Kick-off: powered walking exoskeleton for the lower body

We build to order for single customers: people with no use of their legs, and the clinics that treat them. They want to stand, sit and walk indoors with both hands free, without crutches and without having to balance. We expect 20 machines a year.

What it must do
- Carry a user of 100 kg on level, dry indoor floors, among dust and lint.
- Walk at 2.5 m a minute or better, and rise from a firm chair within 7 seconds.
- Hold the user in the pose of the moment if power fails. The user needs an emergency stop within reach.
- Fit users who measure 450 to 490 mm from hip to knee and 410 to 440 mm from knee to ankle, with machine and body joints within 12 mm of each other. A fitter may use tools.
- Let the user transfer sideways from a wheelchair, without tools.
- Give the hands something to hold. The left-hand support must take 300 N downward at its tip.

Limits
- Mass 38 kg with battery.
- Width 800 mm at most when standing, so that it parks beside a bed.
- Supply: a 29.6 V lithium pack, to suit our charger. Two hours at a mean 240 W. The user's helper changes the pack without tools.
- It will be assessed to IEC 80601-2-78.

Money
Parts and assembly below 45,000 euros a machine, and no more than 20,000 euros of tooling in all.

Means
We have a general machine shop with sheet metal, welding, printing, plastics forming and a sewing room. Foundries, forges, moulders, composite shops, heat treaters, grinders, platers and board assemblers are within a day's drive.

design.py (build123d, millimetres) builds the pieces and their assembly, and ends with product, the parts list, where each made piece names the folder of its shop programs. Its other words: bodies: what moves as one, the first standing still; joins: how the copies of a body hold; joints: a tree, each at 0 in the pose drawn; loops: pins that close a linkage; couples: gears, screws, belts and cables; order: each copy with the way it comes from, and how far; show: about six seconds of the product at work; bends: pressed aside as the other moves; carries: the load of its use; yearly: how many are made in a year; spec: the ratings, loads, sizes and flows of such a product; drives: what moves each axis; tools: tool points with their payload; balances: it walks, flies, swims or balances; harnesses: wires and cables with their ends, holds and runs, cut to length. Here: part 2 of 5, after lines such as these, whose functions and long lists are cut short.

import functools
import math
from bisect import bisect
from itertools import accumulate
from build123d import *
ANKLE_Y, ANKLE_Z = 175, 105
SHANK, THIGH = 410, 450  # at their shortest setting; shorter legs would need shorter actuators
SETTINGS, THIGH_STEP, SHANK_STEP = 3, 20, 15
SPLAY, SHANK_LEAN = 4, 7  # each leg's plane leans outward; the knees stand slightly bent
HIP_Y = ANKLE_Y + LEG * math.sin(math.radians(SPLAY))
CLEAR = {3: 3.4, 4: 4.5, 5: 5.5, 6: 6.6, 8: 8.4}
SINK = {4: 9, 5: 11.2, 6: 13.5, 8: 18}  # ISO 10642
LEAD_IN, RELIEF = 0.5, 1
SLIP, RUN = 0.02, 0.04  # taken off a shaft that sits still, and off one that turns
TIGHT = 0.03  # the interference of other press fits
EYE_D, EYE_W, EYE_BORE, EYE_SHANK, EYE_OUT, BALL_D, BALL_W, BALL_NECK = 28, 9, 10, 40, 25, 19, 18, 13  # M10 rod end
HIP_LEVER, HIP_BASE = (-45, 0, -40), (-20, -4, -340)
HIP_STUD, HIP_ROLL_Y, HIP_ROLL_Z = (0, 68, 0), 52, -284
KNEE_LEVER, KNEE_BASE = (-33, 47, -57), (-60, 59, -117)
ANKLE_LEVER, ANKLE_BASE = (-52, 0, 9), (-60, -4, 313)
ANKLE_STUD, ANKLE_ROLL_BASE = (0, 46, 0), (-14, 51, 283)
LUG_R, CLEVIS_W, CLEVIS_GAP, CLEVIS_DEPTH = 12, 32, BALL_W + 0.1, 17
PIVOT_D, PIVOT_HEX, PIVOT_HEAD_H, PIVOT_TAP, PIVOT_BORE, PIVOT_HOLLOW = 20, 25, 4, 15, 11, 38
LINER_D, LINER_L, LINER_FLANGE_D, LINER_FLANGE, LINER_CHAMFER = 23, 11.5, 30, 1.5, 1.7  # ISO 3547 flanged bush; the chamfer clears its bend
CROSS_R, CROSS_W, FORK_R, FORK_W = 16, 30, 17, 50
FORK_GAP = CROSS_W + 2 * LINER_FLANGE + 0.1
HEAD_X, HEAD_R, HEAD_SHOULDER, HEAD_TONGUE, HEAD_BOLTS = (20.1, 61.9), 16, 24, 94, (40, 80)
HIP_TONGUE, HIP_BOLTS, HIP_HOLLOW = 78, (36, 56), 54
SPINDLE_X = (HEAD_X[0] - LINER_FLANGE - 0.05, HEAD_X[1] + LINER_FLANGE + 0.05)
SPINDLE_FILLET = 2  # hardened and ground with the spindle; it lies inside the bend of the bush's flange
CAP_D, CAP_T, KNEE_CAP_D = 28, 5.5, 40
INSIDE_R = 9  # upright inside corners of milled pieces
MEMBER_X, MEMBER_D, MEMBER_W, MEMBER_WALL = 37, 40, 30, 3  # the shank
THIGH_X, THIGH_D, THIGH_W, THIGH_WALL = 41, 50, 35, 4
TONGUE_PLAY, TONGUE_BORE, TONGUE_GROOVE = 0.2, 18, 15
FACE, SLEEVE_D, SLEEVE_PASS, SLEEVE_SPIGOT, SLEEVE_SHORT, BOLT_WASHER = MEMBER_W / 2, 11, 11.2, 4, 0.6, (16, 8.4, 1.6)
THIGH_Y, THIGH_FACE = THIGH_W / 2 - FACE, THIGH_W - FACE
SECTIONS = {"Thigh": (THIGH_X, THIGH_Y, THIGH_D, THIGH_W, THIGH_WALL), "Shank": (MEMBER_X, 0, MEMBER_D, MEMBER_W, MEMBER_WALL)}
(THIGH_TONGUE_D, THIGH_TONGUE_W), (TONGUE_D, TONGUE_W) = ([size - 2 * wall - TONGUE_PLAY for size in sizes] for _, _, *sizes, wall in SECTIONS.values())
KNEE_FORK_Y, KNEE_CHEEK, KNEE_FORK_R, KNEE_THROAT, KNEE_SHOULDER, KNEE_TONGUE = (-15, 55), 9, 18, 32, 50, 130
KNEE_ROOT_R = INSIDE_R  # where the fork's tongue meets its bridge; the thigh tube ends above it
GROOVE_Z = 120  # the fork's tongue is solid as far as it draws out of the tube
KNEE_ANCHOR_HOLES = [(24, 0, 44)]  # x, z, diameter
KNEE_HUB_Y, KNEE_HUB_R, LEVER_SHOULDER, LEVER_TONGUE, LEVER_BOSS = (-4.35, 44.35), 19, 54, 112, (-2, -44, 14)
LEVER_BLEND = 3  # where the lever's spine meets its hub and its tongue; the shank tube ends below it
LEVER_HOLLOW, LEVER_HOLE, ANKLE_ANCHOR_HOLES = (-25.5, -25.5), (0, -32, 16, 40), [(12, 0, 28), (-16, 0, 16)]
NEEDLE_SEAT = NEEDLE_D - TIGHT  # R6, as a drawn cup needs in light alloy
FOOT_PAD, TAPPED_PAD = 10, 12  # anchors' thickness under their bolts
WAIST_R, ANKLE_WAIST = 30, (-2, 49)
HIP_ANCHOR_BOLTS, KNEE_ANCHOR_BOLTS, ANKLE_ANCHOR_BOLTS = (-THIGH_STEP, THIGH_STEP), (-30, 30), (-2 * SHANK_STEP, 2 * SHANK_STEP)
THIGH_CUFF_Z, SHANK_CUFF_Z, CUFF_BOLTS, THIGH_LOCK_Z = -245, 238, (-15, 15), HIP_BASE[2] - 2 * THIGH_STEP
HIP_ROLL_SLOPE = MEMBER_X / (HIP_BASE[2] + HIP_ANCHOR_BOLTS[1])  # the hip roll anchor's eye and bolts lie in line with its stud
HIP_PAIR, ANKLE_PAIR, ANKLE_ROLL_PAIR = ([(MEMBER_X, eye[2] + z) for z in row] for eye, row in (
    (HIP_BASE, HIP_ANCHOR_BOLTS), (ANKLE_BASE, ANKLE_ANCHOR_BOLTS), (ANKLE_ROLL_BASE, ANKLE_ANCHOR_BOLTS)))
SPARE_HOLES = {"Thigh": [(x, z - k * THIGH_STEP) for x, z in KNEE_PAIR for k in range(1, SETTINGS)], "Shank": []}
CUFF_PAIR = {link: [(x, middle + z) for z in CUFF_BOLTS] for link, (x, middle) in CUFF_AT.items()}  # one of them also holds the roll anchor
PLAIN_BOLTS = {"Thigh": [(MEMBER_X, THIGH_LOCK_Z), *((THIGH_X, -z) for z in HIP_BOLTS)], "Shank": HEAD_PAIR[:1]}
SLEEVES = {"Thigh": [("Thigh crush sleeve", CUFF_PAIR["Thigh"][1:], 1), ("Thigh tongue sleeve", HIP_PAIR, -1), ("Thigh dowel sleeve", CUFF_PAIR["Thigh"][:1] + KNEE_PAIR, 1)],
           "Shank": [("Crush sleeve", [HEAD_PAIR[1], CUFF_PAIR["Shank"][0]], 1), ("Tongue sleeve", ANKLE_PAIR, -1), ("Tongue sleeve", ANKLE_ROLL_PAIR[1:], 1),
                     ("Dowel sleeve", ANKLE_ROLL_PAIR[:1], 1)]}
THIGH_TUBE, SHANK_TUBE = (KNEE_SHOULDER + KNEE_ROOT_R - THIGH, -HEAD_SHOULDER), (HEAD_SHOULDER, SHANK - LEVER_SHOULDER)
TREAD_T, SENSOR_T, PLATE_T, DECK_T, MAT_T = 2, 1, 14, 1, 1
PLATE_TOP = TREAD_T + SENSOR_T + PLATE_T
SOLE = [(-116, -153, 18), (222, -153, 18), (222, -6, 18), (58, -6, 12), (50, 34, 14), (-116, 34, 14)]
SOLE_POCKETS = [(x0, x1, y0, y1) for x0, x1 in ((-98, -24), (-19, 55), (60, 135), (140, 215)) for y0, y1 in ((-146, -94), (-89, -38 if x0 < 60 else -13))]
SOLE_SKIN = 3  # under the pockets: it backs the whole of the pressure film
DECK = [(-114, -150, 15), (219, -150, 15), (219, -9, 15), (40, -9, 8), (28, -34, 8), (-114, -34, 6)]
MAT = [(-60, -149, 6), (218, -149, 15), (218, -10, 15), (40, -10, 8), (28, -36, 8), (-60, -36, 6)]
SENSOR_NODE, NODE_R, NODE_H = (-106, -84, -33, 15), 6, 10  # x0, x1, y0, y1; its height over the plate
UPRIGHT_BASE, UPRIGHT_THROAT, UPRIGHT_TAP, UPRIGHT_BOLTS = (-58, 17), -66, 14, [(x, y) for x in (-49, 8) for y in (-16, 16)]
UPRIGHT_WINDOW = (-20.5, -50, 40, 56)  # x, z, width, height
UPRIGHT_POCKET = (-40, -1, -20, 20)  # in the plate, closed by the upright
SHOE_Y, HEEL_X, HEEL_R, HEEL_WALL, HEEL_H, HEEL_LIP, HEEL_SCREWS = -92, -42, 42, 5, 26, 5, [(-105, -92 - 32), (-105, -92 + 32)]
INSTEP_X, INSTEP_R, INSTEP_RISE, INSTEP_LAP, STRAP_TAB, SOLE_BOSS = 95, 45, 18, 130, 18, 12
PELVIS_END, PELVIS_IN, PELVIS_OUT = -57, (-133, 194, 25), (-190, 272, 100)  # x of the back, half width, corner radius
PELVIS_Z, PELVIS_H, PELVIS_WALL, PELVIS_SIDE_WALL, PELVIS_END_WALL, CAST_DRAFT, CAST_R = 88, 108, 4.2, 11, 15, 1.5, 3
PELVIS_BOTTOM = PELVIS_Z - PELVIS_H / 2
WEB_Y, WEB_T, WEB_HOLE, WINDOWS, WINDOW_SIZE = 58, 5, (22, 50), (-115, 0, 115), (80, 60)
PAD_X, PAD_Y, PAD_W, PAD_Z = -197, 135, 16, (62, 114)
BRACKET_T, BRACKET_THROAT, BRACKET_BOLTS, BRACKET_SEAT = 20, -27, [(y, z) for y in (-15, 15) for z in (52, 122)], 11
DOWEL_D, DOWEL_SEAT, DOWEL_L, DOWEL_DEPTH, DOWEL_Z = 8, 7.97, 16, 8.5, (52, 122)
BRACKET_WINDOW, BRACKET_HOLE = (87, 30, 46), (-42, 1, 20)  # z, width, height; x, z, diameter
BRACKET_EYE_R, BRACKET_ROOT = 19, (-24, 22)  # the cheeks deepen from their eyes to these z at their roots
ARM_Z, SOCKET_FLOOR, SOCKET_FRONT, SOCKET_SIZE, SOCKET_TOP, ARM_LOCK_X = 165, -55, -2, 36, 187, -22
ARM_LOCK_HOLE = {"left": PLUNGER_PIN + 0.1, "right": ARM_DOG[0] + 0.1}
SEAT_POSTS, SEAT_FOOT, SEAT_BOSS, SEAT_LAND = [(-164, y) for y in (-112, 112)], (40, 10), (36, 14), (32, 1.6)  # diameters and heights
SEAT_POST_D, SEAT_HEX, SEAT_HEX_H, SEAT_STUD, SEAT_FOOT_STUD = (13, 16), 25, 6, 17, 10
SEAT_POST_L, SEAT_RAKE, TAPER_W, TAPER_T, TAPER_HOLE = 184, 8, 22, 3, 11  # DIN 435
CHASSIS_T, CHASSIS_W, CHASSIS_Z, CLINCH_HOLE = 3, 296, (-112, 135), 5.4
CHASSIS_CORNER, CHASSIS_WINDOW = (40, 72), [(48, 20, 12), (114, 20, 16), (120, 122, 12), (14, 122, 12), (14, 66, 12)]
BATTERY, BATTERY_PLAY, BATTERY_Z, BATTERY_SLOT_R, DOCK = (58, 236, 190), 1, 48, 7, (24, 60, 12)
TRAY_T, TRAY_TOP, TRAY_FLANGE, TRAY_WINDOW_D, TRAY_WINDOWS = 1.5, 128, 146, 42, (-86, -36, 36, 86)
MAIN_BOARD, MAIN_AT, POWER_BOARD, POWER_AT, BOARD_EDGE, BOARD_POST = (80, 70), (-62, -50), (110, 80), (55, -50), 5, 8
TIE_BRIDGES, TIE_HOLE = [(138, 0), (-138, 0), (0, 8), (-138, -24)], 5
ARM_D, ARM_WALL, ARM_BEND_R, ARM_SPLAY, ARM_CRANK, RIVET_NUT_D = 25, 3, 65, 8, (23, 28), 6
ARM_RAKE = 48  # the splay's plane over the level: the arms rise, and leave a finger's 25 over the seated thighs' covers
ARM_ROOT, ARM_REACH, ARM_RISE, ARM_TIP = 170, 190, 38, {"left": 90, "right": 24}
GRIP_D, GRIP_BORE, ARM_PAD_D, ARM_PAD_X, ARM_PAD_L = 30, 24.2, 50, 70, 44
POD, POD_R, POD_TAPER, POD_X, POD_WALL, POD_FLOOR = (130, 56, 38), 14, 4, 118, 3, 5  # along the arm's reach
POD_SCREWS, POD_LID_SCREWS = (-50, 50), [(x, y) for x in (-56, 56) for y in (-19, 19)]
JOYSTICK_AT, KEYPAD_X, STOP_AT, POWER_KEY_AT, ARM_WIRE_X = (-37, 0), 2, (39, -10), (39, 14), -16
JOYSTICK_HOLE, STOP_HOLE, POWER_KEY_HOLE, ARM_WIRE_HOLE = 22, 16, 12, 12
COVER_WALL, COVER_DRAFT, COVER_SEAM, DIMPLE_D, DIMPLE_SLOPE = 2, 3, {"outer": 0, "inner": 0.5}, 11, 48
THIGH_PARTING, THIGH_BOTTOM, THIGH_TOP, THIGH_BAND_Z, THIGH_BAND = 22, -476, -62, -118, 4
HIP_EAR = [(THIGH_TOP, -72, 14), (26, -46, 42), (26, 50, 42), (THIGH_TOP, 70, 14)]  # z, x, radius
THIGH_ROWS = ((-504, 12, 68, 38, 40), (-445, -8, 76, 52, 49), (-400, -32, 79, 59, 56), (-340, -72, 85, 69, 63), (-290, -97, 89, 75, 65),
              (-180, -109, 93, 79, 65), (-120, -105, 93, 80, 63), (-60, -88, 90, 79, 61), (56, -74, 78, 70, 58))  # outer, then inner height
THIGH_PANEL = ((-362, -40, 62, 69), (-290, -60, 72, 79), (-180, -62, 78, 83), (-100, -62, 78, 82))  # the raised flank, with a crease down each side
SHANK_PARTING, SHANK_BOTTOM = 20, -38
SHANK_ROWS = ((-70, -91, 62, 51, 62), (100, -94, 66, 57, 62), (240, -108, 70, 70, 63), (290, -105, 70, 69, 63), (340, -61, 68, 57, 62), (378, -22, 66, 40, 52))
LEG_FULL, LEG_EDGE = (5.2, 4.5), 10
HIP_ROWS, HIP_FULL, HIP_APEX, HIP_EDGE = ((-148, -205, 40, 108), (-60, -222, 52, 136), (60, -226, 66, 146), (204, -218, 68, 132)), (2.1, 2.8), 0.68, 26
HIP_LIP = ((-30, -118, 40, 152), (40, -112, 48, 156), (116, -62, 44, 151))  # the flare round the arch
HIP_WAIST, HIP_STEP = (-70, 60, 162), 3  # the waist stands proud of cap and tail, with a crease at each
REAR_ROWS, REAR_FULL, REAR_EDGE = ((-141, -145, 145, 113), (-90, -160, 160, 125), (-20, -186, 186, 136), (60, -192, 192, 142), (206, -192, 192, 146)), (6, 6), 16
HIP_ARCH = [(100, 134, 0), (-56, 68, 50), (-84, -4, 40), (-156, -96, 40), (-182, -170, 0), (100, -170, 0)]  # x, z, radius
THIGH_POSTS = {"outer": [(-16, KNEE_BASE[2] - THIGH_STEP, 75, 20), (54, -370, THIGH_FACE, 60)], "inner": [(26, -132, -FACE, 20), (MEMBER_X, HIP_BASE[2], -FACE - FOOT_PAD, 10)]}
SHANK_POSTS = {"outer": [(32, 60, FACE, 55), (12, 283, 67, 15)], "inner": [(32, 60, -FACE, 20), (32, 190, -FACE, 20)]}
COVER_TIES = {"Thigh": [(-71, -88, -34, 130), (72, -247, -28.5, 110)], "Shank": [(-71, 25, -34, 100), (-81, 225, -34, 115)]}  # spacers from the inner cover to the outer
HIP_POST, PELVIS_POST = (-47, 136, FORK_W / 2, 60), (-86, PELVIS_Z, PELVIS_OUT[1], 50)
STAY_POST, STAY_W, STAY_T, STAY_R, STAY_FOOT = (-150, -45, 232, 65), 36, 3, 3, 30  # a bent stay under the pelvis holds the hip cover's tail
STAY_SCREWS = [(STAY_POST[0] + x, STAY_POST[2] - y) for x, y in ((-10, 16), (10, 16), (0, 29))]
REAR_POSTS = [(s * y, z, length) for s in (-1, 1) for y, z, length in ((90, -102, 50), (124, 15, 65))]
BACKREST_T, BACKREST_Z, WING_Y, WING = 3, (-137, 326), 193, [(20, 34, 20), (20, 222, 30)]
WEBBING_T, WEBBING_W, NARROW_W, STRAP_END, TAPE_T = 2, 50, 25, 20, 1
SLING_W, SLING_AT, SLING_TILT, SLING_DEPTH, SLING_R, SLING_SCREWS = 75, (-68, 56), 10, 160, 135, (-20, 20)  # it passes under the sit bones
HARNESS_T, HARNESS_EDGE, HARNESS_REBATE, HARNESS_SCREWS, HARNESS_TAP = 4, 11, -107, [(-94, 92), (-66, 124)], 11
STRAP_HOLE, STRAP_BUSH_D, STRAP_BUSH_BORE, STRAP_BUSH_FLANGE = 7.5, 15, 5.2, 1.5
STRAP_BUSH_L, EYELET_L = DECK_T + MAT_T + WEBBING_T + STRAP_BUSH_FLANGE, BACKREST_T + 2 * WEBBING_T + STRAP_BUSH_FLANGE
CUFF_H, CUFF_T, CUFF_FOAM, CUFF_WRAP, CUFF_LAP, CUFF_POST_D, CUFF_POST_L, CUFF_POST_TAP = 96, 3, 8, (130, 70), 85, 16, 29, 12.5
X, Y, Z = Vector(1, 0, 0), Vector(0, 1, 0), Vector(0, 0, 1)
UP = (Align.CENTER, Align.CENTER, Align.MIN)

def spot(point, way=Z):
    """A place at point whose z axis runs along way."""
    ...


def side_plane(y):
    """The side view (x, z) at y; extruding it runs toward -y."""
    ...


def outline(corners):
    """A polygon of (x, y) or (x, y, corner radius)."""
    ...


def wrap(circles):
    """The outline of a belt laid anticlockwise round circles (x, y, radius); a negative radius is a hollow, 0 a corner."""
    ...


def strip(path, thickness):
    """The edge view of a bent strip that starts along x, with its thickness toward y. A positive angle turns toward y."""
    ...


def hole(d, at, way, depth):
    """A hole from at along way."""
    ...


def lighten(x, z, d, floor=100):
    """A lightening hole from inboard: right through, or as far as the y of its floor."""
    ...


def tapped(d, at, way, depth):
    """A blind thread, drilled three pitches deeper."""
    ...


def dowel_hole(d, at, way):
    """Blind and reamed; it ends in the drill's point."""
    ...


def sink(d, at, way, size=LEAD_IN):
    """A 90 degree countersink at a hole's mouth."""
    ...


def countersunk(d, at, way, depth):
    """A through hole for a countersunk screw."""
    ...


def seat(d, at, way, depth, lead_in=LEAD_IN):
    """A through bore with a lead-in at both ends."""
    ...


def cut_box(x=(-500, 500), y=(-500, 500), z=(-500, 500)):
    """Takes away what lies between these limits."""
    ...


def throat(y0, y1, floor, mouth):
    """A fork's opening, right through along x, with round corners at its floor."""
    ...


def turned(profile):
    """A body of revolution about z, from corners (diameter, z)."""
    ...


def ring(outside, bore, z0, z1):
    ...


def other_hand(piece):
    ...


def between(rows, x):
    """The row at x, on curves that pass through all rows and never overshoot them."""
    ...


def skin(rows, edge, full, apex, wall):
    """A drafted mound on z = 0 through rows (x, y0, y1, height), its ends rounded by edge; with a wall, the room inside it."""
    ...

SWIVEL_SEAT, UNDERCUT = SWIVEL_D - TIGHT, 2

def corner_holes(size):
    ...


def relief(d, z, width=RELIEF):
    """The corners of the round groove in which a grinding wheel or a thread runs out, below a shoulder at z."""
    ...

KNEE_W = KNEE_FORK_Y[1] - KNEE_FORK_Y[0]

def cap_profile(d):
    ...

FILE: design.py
def cap(d):
    return turned([(SINK[8], CAP_T), *cap_profile(d), (CLEAR[8], 0), (CLEAR[8], CAP_T - (SINK[8] - CLEAR[8]) / 2)])


def make_end_cap():
    return cap(CAP_D)


def make_knee_cap():
    return cap(KNEE_CAP_D)


SPINDLE_PROFILE = [(PIVOT_D - 1.2, SPINDLE_X[1]), (PIVOT_D - RUN, SPINDLE_X[1] - 1), (PIVOT_D - RUN, SPINDLE_X[0], SPINDLE_FILLET)]


def make_joint_cross():
    with BuildPart() as part:
        with BuildSketch(Plane.XZ):
            add(wrap([(0, 0, CROSS_R), (SPINDLE_X[0], -CROSS_R, 0), (SPINDLE_X[0], CROSS_R, 0)]))
        extrude(amount=CROSS_W / 2, both=True)
        with Locations(Plane.YZ):
            foot = PIVOT_D + 3 * SPINDLE_FILLET
            add(turned([(0, SPINDLE_X[1]), *SPINDLE_PROFILE, (foot, SPINDLE_X[0]), (foot, CROSS_R), (0, CROSS_R)]))
        seat(LINER_D, (0, CROSS_W / 2, 0), -Y, CROSS_W, LINER_CHAMFER)
        tapped(8, (SPINDLE_X[1], 0, 0), -X, PIVOT_TAP)
    return part.part


def make_roll_head():
    """Rolls on the ankle cross's spindle; its tongue goes into the shank tube."""
    half, neck = TONGUE_W / 2, 4 - HEAD_SHOULDER
    with BuildPart() as part:
        with BuildSketch(Plane.YZ.offset(HEAD_X[0])):
            add(wrap([(0, 0, HEAD_R), (-half - INSIDE_R, neck, -INSIDE_R), (-half, 1 - HEAD_TONGUE, 0), (1 - half, -HEAD_TONGUE, 0),
                      (half - 1, -HEAD_TONGUE, 0), (half, 1 - HEAD_TONGUE, 0), (half + INSIDE_R, neck, -INSIDE_R)]))
        extrude(amount=HEAD_X[1] - HEAD_X[0])
        cut_box(x=(MEMBER_X + TONGUE_D / 2, 500), z=(-500, -HEAD_SHOULDER))
        seat(LINER_D, (HEAD_X[0], 0, 0), X, HEAD_X[1] - HEAD_X[0], LINER_CHAMFER)
        for z, d in zip(HEAD_BOLTS, (CLEAR[8], SLEEVE_PASS)):
            hole(d, (MEMBER_X, FACE, -z), -Y, MEMBER_W)
        hole(TONGUE_BORE, (MEMBER_X, FACE, -sum(HEAD_BOLTS) / 2), -Y, MEMBER_W)
    return part.part


def make_hip_head():
    """Rolls on the hip cross's spindle; its tongue is bonded and bolted in the thigh tube. It is turned round for the other leg."""
    inner, outer = THIGH_Y - THIGH_TONGUE_W / 2, THIGH_Y + THIGH_TONGUE_W / 2
    with BuildPart() as part:
        with BuildSketch(Plane.YZ.offset(HEAD_X[0])):
            add(wrap([(0, 0, outer), (-outer, -HIP_TONGUE, 0), (outer - 1, -HIP_TONGUE, 0), (outer, 1 - HIP_TONGUE, 0)]))
        extrude(amount=HEAD_X[1] - HEAD_X[0])
        cut_box(y=(-500, inner), z=(-500, -HEAD_SHOULDER))
        seat(LINER_D, (HEAD_X[0], 0, 0), X, HEAD_X[1] - HEAD_X[0], LINER_CHAMFER)
        for z in HIP_BOLTS:
            hole(CLEAR[8], (THIGH_X, THIGH_FACE, -z), -Y, THIGH_W)
        hole(TONGUE_BORE, (THIGH_X, THIGH_Y, -HIP_TONGUE), Z, HIP_HOLLOW)
    return part.part


def make_hip_bracket():
    """Fork for the hip's cross, lug for the pitch actuator and socket for the arm."""
    front, low, top = PELVIS_END + BRACKET_T, ARM_Z - SOCKET_SIZE / 2, SOCKET_TOP
    (eye_x, _, eye_z), (under, over) = HIP_LEVER, BRACKET_ROOT
    with BuildPart() as part:
        with BuildSketch(Plane.XZ):
            add(wrap([(eye_x, eye_z, LUG_R), (eye_x + LUG_R + INSIDE_R, under - INSIDE_R, -INSIDE_R), (0, 0, BRACKET_EYE_R), (front + INSIDE_R, over + INSIDE_R, -INSIDE_R),
                      (front + INSIDE_R, low - INSIDE_R, -INSIDE_R), (SOCKET_FRONT - 3, low + 3, 3), (SOCKET_FRONT - 3, top - 3, 3), (PELVIS_END + 3, top - 3, 3)]))
        extrude(amount=FORK_W / 2, both=True)
        for width, z in ((SOCKET_SIZE, (low - 3, 500)), (CLEVIS_W, (-500, under - 3))):
            cut_box(y=(width / 2, 500), z=z)
            cut_box(y=(-500, -width / 2), z=z)
        cut_box(x=(BRACKET_THROAT, 500), y=(-FORK_GAP / 2, FORK_GAP / 2), z=(-FORK_W, FORK_W))
        throat(-CLEVIS_GAP / 2, CLEVIS_GAP / 2, eye_z + CLEVIS_DEPTH + 2, -100)
        with BuildSketch(Plane.YZ.offset(PELVIS_END)):
            with Locations((0, BRACKET_WINDOW[0])):
                RectangleRounded(*BRACKET_WINDOW[1:], INSIDE_R)
        extrude(amount=BRACKET_T, mode=Mode.SUBTRACT)
        lighten(*BRACKET_HOLE)
        seat(PIVOT_D, (0, FORK_W / 2, 0), -Y, FORK_W)
        seat(EYE_BORE, (eye_x, CLEVIS_W / 2, eye_z), -Y, CLEVIS_W)
        hole(ARM_D + 0.1, (SOCKET_FRONT, 0, ARM_Z), -X, SOCKET_FRONT - SOCKET_FLOOR)
        hole(ARM_D - 2 * ARM_WALL, (SOCKET_FLOOR, 0, ARM_Z), -X, SOCKET_FLOOR - PELVIS_END)
        sink(ARM_D + 0.1, (SOCKET_FRONT, 0, ARM_Z), -X)
        hole(8, (ARM_LOCK_X, 0, top), -Z, top - ARM_Z)
        for y, z in BRACKET_BOLTS:
            hole(CLEAR[8], (front, y, z), -X, BRACKET_T)
            hole(14, (front, y, z), -X, BRACKET_T - BRACKET_SEAT)
        for z in DOWEL_Z:
            dowel_hole(DOWEL_D, (PELVIS_END, 0, z), X)
        for way in (1, -1):
            tapped(4, (HIP_POST[0], way * HIP_POST[2], HIP_POST[1]), -Y * way, 9)
    return part.part


def make_foot_upright():
    """Fork for the ankle's cross, with the lug of the pitch actuator behind it."""
    base = PLATE_TOP - ANKLE_Z
    with BuildPart() as part:
        with BuildSketch(Plane.XZ):
            add(wrap([(0, 0, FORK_R), (ANKLE_LEVER[0], ANKLE_LEVER[2], LUG_R), (UPRIGHT_BASE[0], base, 0), (UPRIGHT_BASE[1], base, 0)]))
            with Locations(UPRIGHT_WINDOW[:2]):
                RectangleRounded(*UPRIGHT_WINDOW[2:], INSIDE_R, mode=Mode.SUBTRACT)
        extrude(amount=FORK_W / 2, both=True)
        throat(-FORK_GAP / 2, FORK_GAP / 2, UPRIGHT_THROAT, 100)
        seat(PIVOT_D, (0, FORK_W / 2, 0), -Y, FORK_W)
        seat(EYE_BORE, (ANKLE_LEVER[0], FORK_W / 2, ANKLE_LEVER[2]), -Y, FORK_W)
        for x, y in UPRIGHT_BOLTS:
            tapped(6, (x, y, base), Z, UPRIGHT_TAP)
    return part.part


TONGUE_X = (MEMBER_X - TONGUE_D / 2, MEMBER_X + TONGUE_D / 2)
FORK_HOLES = [THIGH + THIGH_LOCK_Z + k * THIGH_STEP for k in range(3 + SETTINGS)]  # three bolts pass each tongue at every setting
LEVER_HOLES = [ANKLE_PAIR[1][1] - SHANK - k * SHANK_STEP for k in range(4 + SETTINGS)]


@functools.cache
def make_left_knee_fork():
    (y0, y1), top = KNEE_FORK_Y, KNEE_SHOULDER + KNEE_TONGUE
    back, front = THIGH_X - THIGH_TONGUE_D / 2, THIGH_X + THIGH_TONGUE_D / 2
    inner, outer = THIGH_Y - THIGH_TONGUE_W / 2, THIGH_Y + THIGH_TONGUE_W / 2
    with BuildPart() as part:
        with BuildSketch(side_plane(y1)):
            add(wrap([(0, 0, KNEE_FORK_R), (front - 20, KNEE_SHOULDER - 6, 20), (front - 2, top - 2, 2), (back + 2, top - 2, 2),
                      (back - INSIDE_R, KNEE_SHOULDER - 1, -INSIDE_R)]))
        extrude(amount=KNEE_W)
        cut_box(y=(-500, inner), z=(KNEE_SHOULDER, 500))
        with BuildSketch(Plane.YZ):
            add(outline([(outer, top), (outer, KNEE_SHOULDER, KNEE_ROOT_R), (y1, KNEE_SHOULDER), (y1, top)]))
        extrude(amount=front, mode=Mode.SUBTRACT)
        with BuildSketch(Plane.YZ.offset(front)):  # a groove lightens the tongue
            SlotCenterPoint((THIGH_Y, top), (THIGH_Y, GROOVE_Z), 2 * INSIDE_R)
        extrude(amount=-TONGUE_GROOVE, mode=Mode.SUBTRACT)
        throat(y0 + KNEE_CHEEK, y1 - KNEE_CHEEK, KNEE_THROAT, -100)
        seat(PIVOT_D, (0, y1, 0), -Y, KNEE_W)
        for z in FORK_HOLES:
            hole(SLEEVE_PASS, (MEMBER_X, THIGH_FACE, z), -Y, THIGH_W)
        x, z, *_ = THIGH_POSTS["outer"][1]
        for k in range(SETTINGS):  # room for the stud of the cover's standoff
            hole(CLEAR[4], (x, THIGH_FACE, THIGH + z + k * THIGH_STEP), -Y, THIGH_W / 2)
    return part.part


def make_right_knee_fork():
    return other_hand(make_left_knee_fork())


@functools.cache
def make_left_knee_lever():
    (y0, y1), end, (eye_x, eye_y, eye_z) = KNEE_HUB_Y, -LEVER_SHOULDER - LEVER_TONGUE, KNEE_LEVER
    hub, step = (0, 0, KNEE_HUB_R), LEVER_BLEND - LEVER_SHOULDER
    with BuildPart() as part:
        with BuildSketch(side_plane(FACE)):  # a plate for spine and tongue
            Rectangle(-2 * end, -2 * end)
        extrude(amount=FACE + TONGUE_W / 2)
        with BuildSketch(side_plane(y1)):  # hub
            add(wrap([hub, LEVER_BOSS]))
        extrude(amount=y1 - FACE)
        fillet(part.faces().filter_by(Plane.XZ).sort_by(Axis.Y)[1].inner_wires()[0].edges(), LEVER_BLEND)
        with BuildSketch(side_plane(y1)):  # the outline of spine and tongue
            add(wrap([hub, (LEVER_BOSS[0], LEVER_BOSS[1] + 14, LEVER_BOSS[2]), (TONGUE_X[0] - INSIDE_R, -LEVER_SHOULDER, -INSIDE_R),
                      (TONGUE_X[0] + 2, end + 2, 2), (TONGUE_X[1] - 2, end + 2, 2), (TONGUE_X[1] - 20, 10 - LEVER_SHOULDER, 20)]))
        extrude(amount=y1 + TONGUE_W / 2, mode=Mode.INTERSECT)
        with BuildSketch(Plane.YZ):
            add(outline([(TONGUE_W / 2, end), (TONGUE_W / 2, step, LEVER_BLEND), (y1, step), (y1, end)]))
        extrude(amount=2 * MEMBER_X, mode=Mode.SUBTRACT)
        cut_box(y=(-500, y0), z=(-KNEE_HUB_R - 3, 500))
        with BuildSketch(side_plane(y1)):  # web under the lug
            add(wrap([hub, (*LEVER_HOLLOW, -INSIDE_R), (eye_x, eye_z, LUG_R), LEVER_BOSS]))
        extrude(amount=y1 - eye_y + CLEVIS_W / 2)
        with BuildSketch(side_plane(eye_y + CLEVIS_W / 2)):  # lug
            add(wrap([(eye_x, eye_z, LUG_R), LEVER_BOSS]))
        extrude(amount=CLEVIS_W)
        cut_box(x=(-500, eye_x + CLEVIS_DEPTH - 1), y=(eye_y - CLEVIS_GAP / 2, eye_y + CLEVIS_GAP / 2), z=(-500, -22))
        lighten(*LEVER_HOLE)
        seat(NEEDLE_SEAT, (0, y1, 0), -Y, y1 - y0)
        seat(EYE_BORE, (eye_x, eye_y + CLEVIS_W / 2, eye_z), -Y, CLEVIS_W)
        for z in LEVER_HOLES:
            hole(SLEEVE_PASS, (MEMBER_X, FACE, z), -Y, MEMBER_W)
    return part.part


def make_right_knee_lever():
    return other_hand(make_left_knee_lever())


# ================================================================ Members and anchors
def post_holes(link, posts):
    """Where standoffs screw into a member's walls, as (x, y, z). Both of the shank's are tapped, so that one tube serves both legs."""
    _, middle, _, width, _ = SECTIONS[link]
    spots = {(x, y, z) for row in posts.values() for x, z, y, _ in row if abs(y - middle) == width / 2}
    return sorted(spots | {(x, -y, z) for x, y, z in spots if link == "Shank"})


def sleeve_holes(link):
    return [at for _, spots, _ in SLEEVES[link] for at in spots] + SPARE_HOLES[link]


def member(link, ends, posts):
    *middle, depth, width, wall = SECTIONS[link]
    with BuildPart() as part:
        with BuildSketch(Plane.XY.offset(ends[0])):
            with Locations(tuple(middle)):
                Rectangle(depth, width)
                Rectangle(depth - 2 * wall, width - 2 * wall, mode=Mode.SUBTRACT)
        extrude(amount=ends[1] - ends[0])
        for d, spots in ((CLEAR[8], PLAIN_BOLTS[link]), (SLEEVE_D, sleeve_holes(link))):
            for x, z in spots:
                hole(d, (x, -FACE, z), Y, width)
        for x, y, z in post_holes(link, posts):
            hole(4, (x, y, z), Y * math.copysign(1, -y), wall)
    return part.part


def sleeve_profile(length, spigot):
    """From the leading end to where the full diameter begins."""
    if not spigot:
        return [(SLEEVE_D - 0.6, length), (SLEEVE_D + TIGHT, length - 1)]
    return [(SLEEVE_D - 0.6, length + spigot), (SLEEVE_D - SLIP, length + spigot - LEAD_IN), (SLEEVE_D - SLIP, length), (SLEEVE_D + TIGHT, length - LEAD_IN)]


# A crush sleeve is pressed through both walls of a member, so that its bolt can be tightened fully.
# A dowel sleeve also stands out into an anchor, which it locates and whose shear it takes.
# A tongue sleeve is a dowel sleeve that ends inside the far wall: its bolt draws both walls down on the tongue.
SLEEVE_SIZES = {"Crush sleeve": (MEMBER_W, 0), "Dowel sleeve": (MEMBER_W, SLEEVE_SPIGOT), "Tongue sleeve": (MEMBER_W - SLEEVE_SHORT, SLEEVE_SPIGOT),
                "Thigh crush sleeve": (THIGH_W, 0), "Thigh dowel sleeve": (THIGH_W, SLEEVE_SPIGOT), "Thigh tongue sleeve": (THIGH_W - SLEEVE_SHORT, SLEEVE_SPIGOT)}


def sleeve(name):
    profile = sleeve_profile(*SLEEVE_SIZES[name])
    return turned([(CLEAR[8], profile[0][1]), *profile, (profile[-1][0], 0), (CLEAR[8], 0)])


def make_crush_sleeve():
    return sleeve("Crush sleeve")


def make_dowel_sleeve():
    return sleeve("Dowel sleeve")


def make_tongue_sleeve():
    return sleeve("Tongue sleeve")


def make_thigh_crush_sleeve():
    return sleeve("Thigh crush sleeve")


def make_thigh_dowel_sleeve():
    return sleeve("Thigh dowel sleeve")


def make_thigh_tongue_sleeve():
    return sleeve("Thigh tongue sleeve")


@functools.cache
def make_left_thigh_tube():
    return member("Thigh", THIGH_TUBE, THIGH_POSTS)


def make_right_thigh_tube():
    return other_hand(make_left_thigh_tube())


def make_shank_tube():
    return member("Shank", SHANK_TUBE, SHANK_POSTS)


def spigot_seat(at, way):
    hole(SLEEVE_D, at, way, SLEEVE_SPIGOT)
    sink(SLEEVE_D, at, way, 0.3)


def anchor(eye, bolts, bolt_d, plan, posts=(), waist=None, middle=False, line=MEMBER_X, face=FACE, holes=()):
    """A clevis on two dowel sleeves at a member's side. It is symmetric in z, and is turned over for the other leg.
    middle: it has a thread for a bolt of the anchor opposite."""
    eye_x, eye_y, eye_z = eye
    way = Y * math.copysign(1, eye_y)
    with BuildPart() as part:
        with BuildSketch(Plane.XZ):
            hollow = lambda side: [(waist[0], side * waist[1], -WAIST_R)] if waist else []  # clears the gearcase
            add(wrap([(line, bolts[-1], 10), *hollow(1), (eye_x, 0, LUG_R), *hollow(-1), (line, bolts[0], 10)]))
        extrude(amount=100, both=True)
        with BuildSketch():
            add(outline(plan))
        extrude(amount=100, both=True, mode=Mode.INTERSECT)
        cut_box(x=(-500, eye_x + CLEVIS_DEPTH), y=(eye_y - CLEVIS_GAP / 2, eye_y + CLEVIS_GAP / 2))
        seat(EYE_BORE, (eye_x, eye_y + CLEVIS_W / 2, 0), -Y, CLEVIS_W)
        for z in bolts:
            hole(bolt_d, (line, 100, z), -Y, 200)
            spigot_seat(Vector(line, 0, z) + way * face, way)
        if middle:
            hole(8, (line, 100, 0), -Y, 200)
        for at in holes:
            lighten(*at)
        for at in {(x, y, side * (z - eye_z)) for x, z, y, _ in posts for side in (1, -1)}:
            tapped(4, at, -way, FOOT_PAD)
    return part.part


def stairs(inner, outer):
    """An anchor's plan: each face is a list of (y, the x at which it steps to the next), from the front."""
    def face(levels):
        return [(x, y) for (y, end), start in zip(levels, [100] + [x for _, x in levels]) for x in (start, end)]

    return face(inner) + face(outer)[::-1]


def cheeks(eye):
    return (eye[1] - CLEVIS_W / 2, -100), (eye[1] + CLEVIS_W / 2, -100)


def make_hip_pitch_anchor():
    inner, outer = cheeks(HIP_BASE)
    return anchor(HIP_BASE, HIP_ANCHOR_BOLTS, CLEAR[8], stairs([(-FACE - FOOT_PAD, -6), inner], [(-FACE, 8), outer]), THIGH_POSTS["inner"][1:])


def make_ankle_pitch_anchor():
    inner, outer = cheeks(ANKLE_BASE)
    return anchor(ANKLE_BASE, ANKLE_ANCHOR_BOLTS, CLEAR[8], stairs([(-FACE - FOOT_PAD, -42), inner], [(-FACE, -27), outer]), middle=True, holes=ANKLE_ANCHOR_HOLES)


def make_knee_anchor():
    """It has a thread for the cover's standoff at each setting."""
    (inner, outer), (x, z, *post) = cheeks(KNEE_BASE), THIGH_POSTS["outer"][0]
    plan = stairs([(THIGH_FACE, -2), (25, -14), (33, -26), inner], [(THIGH_FACE + TAPPED_PAD, 12), (36, -11), outer])
    return anchor(KNEE_BASE, KNEE_ANCHOR_BOLTS, 8, plan, [(x, z + k * THIGH_STEP, *post) for k in range(SETTINGS)], line=THIGH_X, face=THIGH_FACE,
                  holes=KNEE_ANCHOR_HOLES)


def make_ankle_roll_anchor():
    inner, outer = cheeks(ANKLE_ROLL_BASE)
    plan = stairs([(FACE, 6), inner], [(FACE + FOOT_PAD, 19), outer])
    return anchor(ANKLE_ROLL_BASE, ANKLE_ANCHOR_BOLTS, CLEAR[8], plan, SHANK_POSTS["outer"][1:], ANKLE_WAIST, middle=True)


def make_hip_roll_anchor():
    """Built about its eye's foot, with z toward the stud. Its upper hole takes a dowel sleeve, and its lower one the hip pitch anchor's bolt."""
    lower, upper = ((z - HIP_ROLL_Z) * math.hypot(1, HIP_ROLL_SLOPE) for _, z in (HIP_PAIR[1], CUFF_PAIR["Thigh"][0]))
    pad = THIGH_FACE + FOOT_PAD
    with BuildPart() as part:
        with BuildSketch(Plane.YZ):
            add(wrap([(THIGH_FACE, lower - 9, 0), (pad, lower - 9, 0), (HIP_ROLL_Y, 0, LUG_R), (pad, upper + 9, 0), (THIGH_FACE, upper + 9, 0)]))
        extrude(amount=CLEVIS_W / 2, both=True)
        cut_box(x=(-CLEVIS_GAP / 2, CLEVIS_GAP / 2), y=(pad, 500))
        seat(EYE_BORE, (CLEVIS_W / 2, HIP_ROLL_Y, 0), -X, CLEVIS_W)
        hole(8, (0, pad, lower), -Y, FOOT_PAD)
        hole(CLEAR[8], (0, pad, upper), -Y, FOOT_PAD)
        spigot_seat((0, THIGH_FACE, upper), Y)
    return part.part


# ================================================================ Foot
def sheet(corners, thickness, holes=()):
    """A flat piece on z = 0, with holes (x, y, diameter)."""
    with BuildPart() as part:
        with BuildSketch():
            add(outline(corners))
            for x, y, d in holes:
                with Locations((x, y)):
                    Circle(d / 2, mode=Mode.SUBTRACT)
        extrude(amount=thickness)
    return part.part


def oblong(x0, x1, y0, y1, radius=0):
    return [(x0, y0, radius), (x1, y0, radius), (x1, y1, radius), (x0, y1, radius)]


INSTEP_HALF = INSTEP_R + 2 * WEBBING_T + STRAP_TAB
INSTEP_SCREWS = [(INSTEP_X, SHOE_Y + 12 + way * (INSTEP_HALF - STRAP_TAB / 2)) for way in (-1, 1)]
HOOK_PATH, LOOP_PATH = ([STRAP_TAB + WEBBING_T - over, (WEBBING_T, 90), INSTEP_RISE, (INSTEP_R - WEBBING_T + over, -90 - INSTEP_LAP // 2)] for over in (0, WEBBING_T + 2 * TAPE_T))
MAT_HOLES = [(x, y, STRAP_HOLE) for x, y in INSTEP_SCREWS]


@functools.cache
def make_left_foot_plate():
    with BuildPart() as part:
        add(sheet(SOLE, PLATE_T, [(x, y, 5) for x, y in HEEL_SCREWS + INSTEP_SCREWS]))
        with BuildSketch():
            add(outline(oblong(*SENSOR_NODE, NODE_R)))
            offset(amount=1)
        extrude(amount=PLATE_T, mode=Mode.SUBTRACT)
        with BuildSketch(Plane.XY.offset(SOLE_SKIN)) as pockets:
            for x0, x1, y0, y1 in [*SOLE_POCKETS, UPRIGHT_POCKET]:
                add(outline(oblong(x0, x1, y0, y1, INSIDE_R)))
            for (x, y), way in zip(INSTEP_SCREWS, (-1, 1)):
                SlotCenterPoint((x, y + way * SOLE_BOSS), (x, y), SOLE_BOSS, mode=Mode.SUBTRACT)
            fillet([v for v in pockets.vertices() if abs(v.X - INSTEP_X) < SOLE_BOSS and all(abs(v.Y - y) > SOLE_BOSS / 2 + 1 for _, y in INSTEP_SCREWS)], 7)
        extrude(amount=PLATE_T - SOLE_SKIN, mode=Mode.SUBTRACT)
        for x, y in UPRIGHT_BOLTS:
            countersunk(6, (x, y, 0), Z, PLATE_T)
    return part.part


def make_right_foot_plate():
    return other_hand(make_left_foot_plate())


def make_foot_deck():
    """Bonded on the plate's rim and ribs, it closes the pockets and carries the shoe."""
    return sheet(DECK, DECK_T, [(x, y, CLEAR[5]) for x, y in HEEL_SCREWS] + MAT_HOLES)


def make_tread():
    return sheet(SOLE, TREAD_T)


def make_foot_mat():
    return sheet(MAT, MAT_T, MAT_HOLES)


def make_heel_cup():
    """Locates the shoe; it is built about the shoe's centre line."""
    half, back, front = HEEL_R + HEEL_WALL, SOLE[0][0] + 2, MAT[0][0] - 1
    with BuildPart() as part:
        with BuildSketch():
            add(outline(oblong(back, front, -half, half, 6)))
        extrude(amount=HEEL_LIP)
        with Locations((HEEL_X, 0)):
            Cylinder(half, HEEL_H, align=UP)
            Hole(HEEL_R)
        cut_box(x=(front, 500))
        with BuildSketch():
            with Locations(*[(x, y - SHOE_Y) for x, y in HEEL_SCREWS]):
                SlotCenterToCenter(6, CLEAR[5])
        extrude(amount=HEEL_LIP, mode=Mode.SUBTRACT)
    return part.part


def band(start, path, thickness, width, holes=()):
    """A bent strip, width along z, with holes (point, way, diameter) through it."""
    with BuildPart() as part:
        with BuildSketch():
            add(start * strip(path, thickness))
        extrude(amount=width / 2, both=True)
        for at, way, d in holes:
            hole(d, at, way, thickness)
    return part.part


def instep_strap(path):
    """One of the two halves that close over the shoe by hook and loop."""
    return band(Location(), path, WEBBING_T, NARROW_W, [((STRAP_TAB / 2, 0, 0), Y, STRAP_HOLE)])


def make_instep_hook_strap():
    return instep_strap(HOOK_PATH)


def make_instep_loop_strap():
    return instep_strap(LOOP_PATH)


def arc_strip(centre, radius, start, sweep, thickness):
    """A strip that lies on a circle, anticlockwise from the angle start."""
    return Pos(*centre) * Rot(0, 0, start + 90) * Pos(0, -radius - thickness), [(radius, sweep)], thickness


def instep_tape(radius):
    """Sewn on its half of the instep strap, over the whole lap."""
    return band(*arc_strip((INSTEP_HALF, 2 * WEBBING_T + INSTEP_RISE), radius, 90 - INSTEP_LAP / 2, INSTEP_LAP, TAPE_T), NARROW_W)


STRAP_BUSH_PROFILE = [(STRAP_HOLE - 0.3, STRAP_BUSH_L), (STRAP_HOLE - 0.3, STRAP_BUSH_FLANGE), (STRAP_BUSH_D, STRAP_BUSH_FLANGE)]


def make_strap_bush():
    """Its flange holds the webbing, and its sleeve lets the screw be tightened on metal."""
    return turned([(STRAP_BUSH_BORE, STRAP_BUSH_L), *STRAP_BUSH_PROFILE, (STRAP_BUSH_D, 0), (STRAP_BUSH_BORE, 0)])


# ================================================================ Pelvis
def drafted(corners, height, angle=CAST_DRAFT):
    """A block on a rounded oblong (x0, x1, y0, y1, radius), tapered both ways from the pelvis's parting."""
    x0, x1, y0, y1, r = corners
    taper = height / 2 * math.tan(math.radians(angle))
    level = lambda z, t: Pos(0, 0, PELVIS_Z + z) * outline(oblong(x0 + t, x1 - t, y0 + t, y1 - t, r and r - t)).outer_wire()
    return Solid.make_loft([level(-height / 2, taper), level(0, 0), level(height / 2, taper)], ruled=True)


def pelvis_form(wall=0, end=PELVIS_END, side=0):
    """The C in the solid; with walls, the room in it."""
    (back, half, r), (inner_back, inner_half, inner_r), height = PELVIS_OUT, PELVIS_IN, PELVIS_H - 2 * wall
    with BuildPart() as part:
        add(drafted((back + wall, 300, wall - half, half - wall, r - wall), height))
        add(drafted((inner_back - wall, 400, -inner_half - side, inner_half + side, inner_r + wall), height, -CAST_DRAFT), mode=Mode.SUBTRACT)
        add(drafted((end, 500, -400, 400, 0), height, -CAST_DRAFT), mode=Mode.SUBTRACT)
        rims = [e for z in (0, -1) for e in part.edges().group_by(Axis.Z)[z] if e.bounding_box().min.X < end - 3]
        fillet(rims, 8 - wall)
    return part.part

def pelvis_blank(stock):
    """The outside as it is cast, with stock on the end faces and on the pads for the chassis."""
    with BuildPart() as part:
        add(pelvis_form(end=PELVIS_END + stock))
        for y in (-PAD_Y, 0, PAD_Y):
            add(drafted((PAD_X - stock, PELVIS_OUT[0] + 3, y - PAD_W / 2, y + PAD_W / 2, 0), PAD_Z[1] - PAD_Z[0] + PAD_W))
    return part.part


def pelvis_core(prints=2):
    """The three chambers, joined through the shear webs, with the windows toward the user's back."""
    middle = (PELVIS_IN[0] + PELVIS_OUT[0]) / 2
    with BuildPart() as part:
        add(pelvis_form(PELVIS_WALL, PELVIS_END - PELVIS_END_WALL, PELVIS_SIDE_WALL))
        for y in (-WEB_Y, WEB_Y):
            cut_box(y=(y - WEB_T / 2, y + WEB_T / 2))
        ends = [f for f in part.faces() if abs(abs(f.center().Y) - WEB_Y) < WEB_T or f.center().X > PELVIS_END - PELVIS_END_WALL - CAST_R]
        fillet([e for f in ends for e in f.edges()], CAST_R)
        with BuildSketch(Plane.XZ):
            with Locations((middle, PELVIS_Z)):
                RectangleRounded(*WEB_HOLE, 10)
        extrude(amount=WEB_Y + WEB_T, both=True)
        with BuildSketch(Plane.YZ.offset(middle)):
            with Locations(*[(y, PELVIS_Z) for y in WINDOWS]):
                Ellipse(WINDOW_SIZE[0] / 2, WINDOW_SIZE[1] / 2)
        extrude(amount=PELVIS_IN[0] - middle + prints)
        with Locations(*[(*at, PELVIS_BOTTOM) for at in SEAT_POSTS]):
            add(turned([(0, 0), (SEAT_BOSS[0] + 4, 0), (SEAT_BOSS[0] - 10, SEAT_BOSS[1], CAST_R), (0, SEAT_BOSS[1])]), mode=Mode.SUBTRACT)
    return part.part


def hip_place(s):
    """A hip bracket's place on the pelvis."""
    return Pos(0, s * HIP_Y, 0) * Rot(-s * SPLAY, 0, 0)


BRACKET_TAPS = [(hip_place(s) * Pos(PELVIS_END, y, z)).position for s in (1, -1) for y, z in BRACKET_BOLTS]
BRACKET_DOWELS = [(hip_place(s) * Pos(PELVIS_END, 0, z)).position for s in (1, -1) for z in DOWEL_Z]


SLING_PLACE = Location(Plane(origin=(SLING_AT[0], 0, SLING_AT[1]), x_dir=-Z, z_dir=X)) * Rot(0, -SLING_TILT, 0)  # x runs down the sling, z forward
SLING_BOLTS = [(p.X, p.Z) for p in ((SLING_PLACE * Pos(0, 0, z)).position for z in SLING_SCREWS)]
SEAT_PLACES = [Pos(*at, PELVIS_BOTTOM + SEAT_LAND[1] - TAPER_T) * Rot(0, SEAT_RAKE, 0) for at in SEAT_POSTS]
HARNESS_Y = WING_Y + HARNESS_T
HARNESS_TAPS = [(6, *at) for at in HARNESS_SCREWS] + [(5, *SLING_BOLTS[0])]


def make_pelvis():
    with BuildPart() as part:
        add(pelvis_blank(3))
        add(pelvis_core(), mode=Mode.SUBTRACT)
        cut_box(x=(PELVIS_END, 500))
        cut_box(x=(-500, PAD_X))
        cut_box(x=(HARNESS_REBATE, 500), y=(-HARNESS_Y, HARNESS_Y))
        for at in BRACKET_TAPS:
            hole(8, at, -X, PELVIS_END_WALL + 3)
        for at, place in zip(SEAT_POSTS, SEAT_PLACES):
            hole(SEAT_LAND[0], (*at, PELVIS_BOTTOM), Z, SEAT_LAND[1])
            hole(10, place.position, place.z_axis.direction, SEAT_STUD + 2)
        for at in BRACKET_DOWELS:
            dowel_hole(DOWEL_SEAT, at, -X)
        for s in (1, -1):
            for z in PAD_Z:
                hole(5, (PAD_X, s * PAD_Y, z), X, 16)
            hole(4, (PELVIS_POST[0], s * (PELVIS_OUT[1] + 1), PELVIS_Z), -Y * s, PELVIS_WALL + 3)
            for d, x, z in HARNESS_TAPS:
                tapped(d, (x, s * HARNESS_Y, z), Y * s, HARNESS_TAP)
            for x, y in STAY_SCREWS:
                hole(4, (x, s * y, PELVIS_BOTTOM), Z, PELVIS_WALL + 1)
    return part.part


SEAT_POST_PROFILE = [(SEAT_POST_D[0], -SEAT_POST_L), (SEAT_POST_D[1], -3 * SEAT_HEX_H), (SEAT_POST_D[1], -SEAT_HEX_H, 2)]
SEAT_STUD_PROFILE = [(8, SEAT_STUD), (10, SEAT_STUD - 1), (10, 0)]


def make_seat_post():
    """Screwed into the pelvis up to its hexagon, which bears on z = 0."""
    with BuildPart() as part:
        groove = [(d, -z, *rest) for d, z, *rest in relief(10, 0, UNDERCUT)]
        add(turned([(0, -SEAT_POST_L), *SEAT_POST_PROFILE, (SEAT_HEX - 1, -SEAT_HEX_H), (SEAT_HEX - 1, 0), *groove[::-1], *SEAT_STUD_PROFILE[1::-1], (0, SEAT_STUD)]))
        with BuildSketch():
            RegularPolygon(SEAT_HEX / 2, 6, major_radius=False)
        extrude(amount=-SEAT_HEX_H)
        tapped(8, (0, 0, -SEAT_POST_L), Z, SEAT_FOOT_STUD + 3)
    return part.part


def board_spots(size, at):
    """A board's screws on the chassis, as (y, z)."""
    return [(at[0] + u, at[1] + v) for u, v in corner_holes(size)]


DOCK_SCREWS = [(y, BATTERY_Z - DOCK[2] / 2) for y in (10 - DOCK[1] / 2, DOCK[1] / 2 - 10)]
CLINCH_NUTS = DOCK_SCREWS + [(y, z) for y, z, _ in REAR_POSTS]
CHASSIS_EDGE = [(CHASSIS_W / 2 - CHASSIS_CORNER[0], CHASSIS_Z[0], 10), (CHASSIS_W / 2, CHASSIS_Z[0] + CHASSIS_CORNER[1], 10), (CHASSIS_W / 2, CHASSIS_Z[1], 10)]
CHASSIS = CHASSIS_EDGE + [(-y, z, r) for y, z, r in CHASSIS_EDGE[::-1]]
CHASSIS_HOLES = [*((s * PAD_Y, z, CLEAR[5]) for s in (1, -1) for z in PAD_Z), (*MAIN_AT, 66), (*POWER_AT, 76),
                 *((y, z + way * TIE_HOLE, TIE_HOLE) for y, z in TIE_BRIDGES for way in (-1, 1)), *((y, z, CLINCH_HOLE) for y, z in CLINCH_NUTS)]
CHASSIS_TAPS = [(y, z, 3) for y, z in board_spots(MAIN_BOARD, MAIN_AT) + board_spots(POWER_BOARD, POWER_AT)]


def make_chassis_plate():
    with BuildPart() as part:
        add(sheet(CHASSIS, CHASSIS_T, CHASSIS_HOLES + CHASSIS_TAPS))
        with BuildSketch():
            add(outline(CHASSIS_WINDOW))
            mirror(about=Plane.YZ)
        extrude(amount=CHASSIS_T, mode=Mode.SUBTRACT)
    return part.part


TRAY_HALF, TRAY_DEPTH, TRAY_H, TRAY_R = (BATTERY[1] + BATTERY_PLAY) / 2, BATTERY[0] + BATTERY_PLAY, TRAY_TOP - BATTERY_Z - 4, 2
TRAY_EAR = TRAY_FLANGE - TRAY_HALF - TRAY_T - TRAY_R
TRAY_SIDE = TRAY_DEPTH - TRAY_T - 2 * TRAY_R
TRAY_PATH = [TRAY_EAR, (TRAY_R, 90), TRAY_SIDE, (TRAY_R, -90), 2 * (TRAY_HALF - TRAY_R), (TRAY_R, -90), TRAY_SIDE, (TRAY_R, 90), TRAY_EAR]
TRAY_Z = TRAY_TOP - TRAY_H / 2


def make_battery_tray():
    """A hoop on the chassis, down which the battery slides onto its dock."""
    holes = [((TRAY_FLANGE + y, 0, z - TRAY_Z), Y, CLEAR[5]) for y in (-PAD_Y, PAD_Y) for z in PAD_Z]
    holes += [((TRAY_FLANGE + y, TRAY_DEPTH, 0), Y, TRAY_WINDOW_D) for y in TRAY_WINDOWS]
    return band(Location(), TRAY_PATH, TRAY_T, TRAY_H, holes + [((TRAY_FLANGE, TRAY_DEPTH, 0), Y, CLEAR[6])])


# ================================================================ Arms and controls
def arm_frames():
    """Places along an arm: where it has splayed outward, and where its raised tip begins. It starts along x and splays toward y."""
    swing = lambda angle: Pos(0, math.copysign(ARM_BEND_R, angle), 0) * Rot(0, 0, angle) * Pos(0, -math.copysign(ARM_BEND_R, angle), 0)
    raked = lambda angle, rake=90: Rot(rake, 0, 0) * swing(angle) * Rot(-rake, 0, 0)
    moves = [Pos(ARM_ROOT, 0, 0), raked(ARM_SPLAY, ARM_RAKE), Pos(ARM_REACH, 0, 0), raked(ARM_CRANK[0]), Pos(ARM_RISE, 0, 0), raked(-ARM_CRANK[1])]
    return [Location(), *accumulate(moves, lambda a, b: a * b)]


def upright(frame):
    """The frame turned about its x axis, until its z axis points as far up as it can."""
    along = frame.x_axis.direction
    return Location(Plane(origin=frame.position, x_dir=along, z_dir=along.cross(Z.cross(along))))


POD_PLACE = upright(arm_frames()[2] * Pos(POD_X, 0, 0))


def arm(side):
    frames = arm_frames()
    frames.append(frames[-1] * Pos(ARM_TIP[side], 0, 0))
    with BuildPart() as part:
        with BuildLine():
            for k, (a, b) in enumerate(zip(frames, frames[1:])):
                TangentArc(a.position, b.position, tangent=a.x_axis.direction) if k % 2 else Line(a.position, b.position)
        with BuildSketch(Plane.YZ):
            Circle(ARM_D / 2)
            Circle(ARM_D / 2 - ARM_WALL, mode=Mode.SUBTRACT)
        sweep()
        hole(ARM_LOCK_HOLE[side], (ARM_LOCK_X - SOCKET_FLOOR, 0, 0), Z, ARM_D)
    return part.part


def make_left_arm():
    return arm("left")


def make_right_arm():
    with BuildPart() as part:
        add(arm("right"))
        under_pod, up = lambda x: (POD_PLACE * Pos(x, 0, 0)).position, POD_PLACE.z_axis.direction
        hole(ARM_WIRE_HOLE, under_pod(ARM_WIRE_X), up, ARM_D)
        for x in POD_SCREWS:
            hole(RIVET_NUT_D, under_pod(x), up, ARM_D)
            sink(RIVET_NUT_D, under_pod(x) + up * (ARM_D / 2), -up, 1)
        mirror(about=Plane.XZ, mode=Mode.REPLACE)
    return part.part


def make_arm_pad():
    return ring(ARM_PAD_D, ARM_D, 0, ARM_PAD_L)


POD_TOP = POD_FLOOR + POD[2]


def pod_form(wall):
    """The pod's outside; with a wall, the room in it."""
    with BuildPart() as part:
        for z, inset in ((POD_FLOOR + wall, wall + POD_TAPER), (POD_TOP, wall)):
            with BuildSketch(Plane.XY.offset(z)):
                RectangleRounded(POD[0] - 2 * inset, POD[1] - 2 * inset, POD_R - inset)
        loft(ruled=True)
        fillet(part.edges().group_by(Axis.Z)[0], 5 - wall)
    return part.part


def make_control_pod():
    """A tub that sits astride the right arm, with a tunnel for it and bosses for the panel's screws."""
    with BuildPart() as part:
        Box(POD[0] + 2, POD[1] + 2, POD_TOP, align=UP)
        add(pod_form(POD_WALL), mode=Mode.SUBTRACT)
        Box(POD[0], ARM_D, ARM_D / 2 + POD_WALL, align=UP)
        with Locations(*[(x + math.copysign(5, x), y + math.copysign(5, y)) for x, y in POD_LID_SCREWS]):
            Box(18, 18, POD_TOP, align=UP)
        add(pod_form(0), mode=Mode.INTERSECT)
        hole(ARM_D, (-POD[0], 0, 0), X, 2 * POD[0])
        for x, d in ((POD_SCREWS[0], CLEAR[4]), (POD_SCREWS[1], CLEAR[4]), (ARM_WIRE_X, ARM_WIRE_HOLE)):
            hole(d, (x, 0, 0), Z, ARM_D)
        for x, y in POD_LID_SCREWS:
            hole(2.3, (x, y, POD_TOP), -Z, 10)
    return part.part


PANEL = oblong(-POD[0] / 2, POD[0] / 2, -POD[1] / 2, POD[1] / 2, POD_R)
PANEL_T = 2
PANEL_HOLES = [(*JOYSTICK_AT, JOYSTICK_HOLE + 0.2), (*STOP_AT, STOP_HOLE + 0.2), (*POWER_KEY_AT, POWER_KEY_HOLE + 0.2), (KEYPAD_X, 0, 14),
               *((x, y, CLEAR[3]) for x, y in POD_LID_SCREWS)]


def make_control_panel():
    return sheet(PANEL, PANEL_T, PANEL_HOLES)


# ================================================================ Covers
def leg_cover(rows, parting, posts, ties, half, keep, openings, raised=None):
    """What describes half of a leg's cover: x along the link, y forward, z away from the parting."""
    way, parting = 1 if half == "outer" else -1, parting - COVER_SEAM[half]
    rows = tuple((*row[:3], row[3 if way > 0 else 4]) for row in rows)
    skins = [(rows, LEG_EDGE, LEG_FULL, 0.5)]
    if raised:  # the thigh's upper sleeve is formed with the cover below it
        sleeve = (between(rows, raised), rows[-2], (rows[-1][0] + LEG_EDGE, *rows[-1][1:]))
        skins.append((tuple((x, y0 - THIGH_BAND, y1 + THIGH_BAND, high + THIGH_BAND) for x, y0, y1, high in sleeve), LEG_EDGE, LEG_FULL, 0.5))
    seats = [(Vector(z, x, way * (y - parting) + length), Z) for x, z, y, length in posts[half] + [(x, z, y, length * (way > 0)) for x, z, y, length in ties]]
    return dict(skins=skins, seats=seats, keep=keep, holes=[], cuts=[(corners, way * (span[way > 0] - parting)) for corners, span in openings if way * (span[way > 0] - parting) > 0])


# Openings: outline (along the link, forward), and the span in y that they take out of the two halves.
THIGH_OPENINGS = [([(-500, -70), (-500, 40), (-424, 26, 24), (-384, -70)], (-100, 120)), (oblong(-420, -296, -110, 0), (THIGH_PARTING, 70)),
                  ([(THIGH_TOP, -130), *HIP_EAR, (THIGH_TOP, 130), (90, 130), (90, -130)], (THIGH_PARTING, 120))]
SHANK_OPENINGS = [(oblong(290, 400, -115, 20), (-6, 70)), ([(344, -100), (366, 58, 10), (410, 58), (410, -100)], (-60, SHANK_PARTING)),
                  (oblong(-60, 26, 30, 90), (-19, SHANK_PARTING))]
COVERS = {}
for half in ("outer", "inner"):
    COVERS["thigh", half] = leg_cover(THIGH_ROWS, THIGH_PARTING, THIGH_POSTS, COVER_TIES["Thigh"], half, (THIGH_BOTTOM, THIGH_TOP if half == "inner" else 500), THIGH_OPENINGS, THIGH_BAND_Z)
    COVERS["shank", half] = leg_cover(SHANK_ROWS, SHANK_PARTING, SHANK_POSTS, COVER_TIES["Shank"], half, (SHANK_BOTTOM, 500), SHANK_OPENINGS)
COVERS["thigh", "outer"]["skins"].append((THIGH_PANEL, LEG_EDGE, (6, 6), 0.5))
for link, pair in CUFF_PAIR.items():
    COVERS[link.lower(), "inner"]["holes"] = [(z, x, CUFF_POST_D + 4) for x, z in pair]
HIP_COVER_PLANE = Plane(origin=(0, WING_Y + 0.5, 0), x_dir=Z, z_dir=Y)
REAR_COVER_PLANE = Plane(origin=(PELVIS_IN[0] - 0.5, 0, 0), x_dir=Z, z_dir=-X)
HIP_SEATS = [HIP_COVER_PLANE.location.inverse() * on * spot((x, y + length, z), Y) for on, (x, z, y, length) in ((hip_place(1), HIP_POST), (Location(), PELVIS_POST), (Location(), STAY_POST))]
WAIST_ROWS = tuple((z, x0 - HIP_STEP, x1 + HIP_STEP, high + HIP_STEP) for z, x0, x1, high in (between(HIP_ROWS, z) for z in HIP_WAIST))
COVERS["hip"] = dict(skins=[(HIP_ROWS, HIP_EDGE, HIP_FULL, HIP_APEX), (WAIST_ROWS, LEG_EDGE, HIP_FULL, HIP_APEX), (HIP_LIP, LEG_EDGE, (3, 3), 0.5)],
                     seats=[(p.position, p.z_axis.direction) for p in HIP_SEATS], keep=(-500, 500), holes=[],
                     cuts=[([(z, x, r) for x, z, r in HIP_ARCH], 200), (oblong(ARM_Z - 15, ARM_Z + 15, 30, 90), 68)])
CHASSIS_BACK = PAD_X - CHASSIS_T
COVERS["rear"] = dict(skins=[(REAR_ROWS, REAR_EDGE, REAR_FULL, 0.5)], keep=(-500, 500), holes=[(TRAY_Z, 0, 24)],
                      seats=[(REAR_COVER_PLANE.to_local_coords(Vector(CHASSIS_BACK - length, y, z)), Z) for y, z, length in REAR_POSTS],
                      cuts=[(oblong(0, 170, 150, 220), 68), (oblong(0, 170, -220, -150), 68),
                            *((oblong(-200, CHASSIS_Z[0], y - 10, y + 10), REAR_COVER_PLANE.origin.X - CHASSIS_BACK) for _, y in SEAT_POSTS)])
BATTERY_SLOT = (REAR_COVER_PLANE.origin.X - CHASSIS_BACK - 2, REAR_COVER_PLANE.origin.X - CHASSIS_BACK + TRAY_DEPTH + 2, BATTERY[1] / 2 + 2)


def mound(name, wall):
    """A cover's outside with its screw dimples; with a wall, its inside, over which it is formed."""
    slope = math.radians(DIMPLE_SLOPE)
    radius, tall = DIMPLE_D / 2 + wall * math.tan(math.pi / 4 - slope / 2), 24
    with BuildPart() as part:
        for form in COVERS[name]["skins"]:
            add(skin(*form, wall))
        for at, way in COVERS[name]["seats"]:
            add(Solid.make_cone(radius, radius + tall * math.tan(slope), tall, Plane(origin=at + way * (COVER_WALL - wall), z_dir=way)), mode=Mode.SUBTRACT)
    return part.part


@functools.cache
def cover(name):
    form = COVERS[name]
    with BuildPart() as part:
        add(mound(name, 0))
        add(Solid.make_box(form["keep"][1] - form["keep"][0], 1000, 500, Plane((form["keep"][0], -500, 0))), mode=Mode.INTERSECT)
        add(mound(name, COVER_WALL), mode=Mode.SUBTRACT)
        for corners, height in form["cuts"]:
            with BuildSketch(Plane.XY.offset(-1)):
                add(outline(corners))
            extrude(amount=height + 1, mode=Mode.SUBTRACT)
        for at, way in form["seats"]:
            hole(CLEAR[4], at - way, way, COVER_WALL + 2)
        for x, y, d in form["holes"]:
            hole(d, (x, y, 0), Z, 200)
    return part.part


def make_left_outer_thigh_cover():
    return cover(("thigh", "outer"))


def make_right_outer_thigh_cover():
    return other_hand(cover(("thigh", "outer")))


def make_left_inner_thigh_cover():
    return other_hand(cover(("thigh", "inner")))


def make_right_inner_thigh_cover():
    return cover(("thigh", "inner"))


def make_left_outer_shank_cover():
    return cover(("shank", "outer"))


def make_right_outer_shank_cover():
    return other_hand(cover(("shank", "outer")))
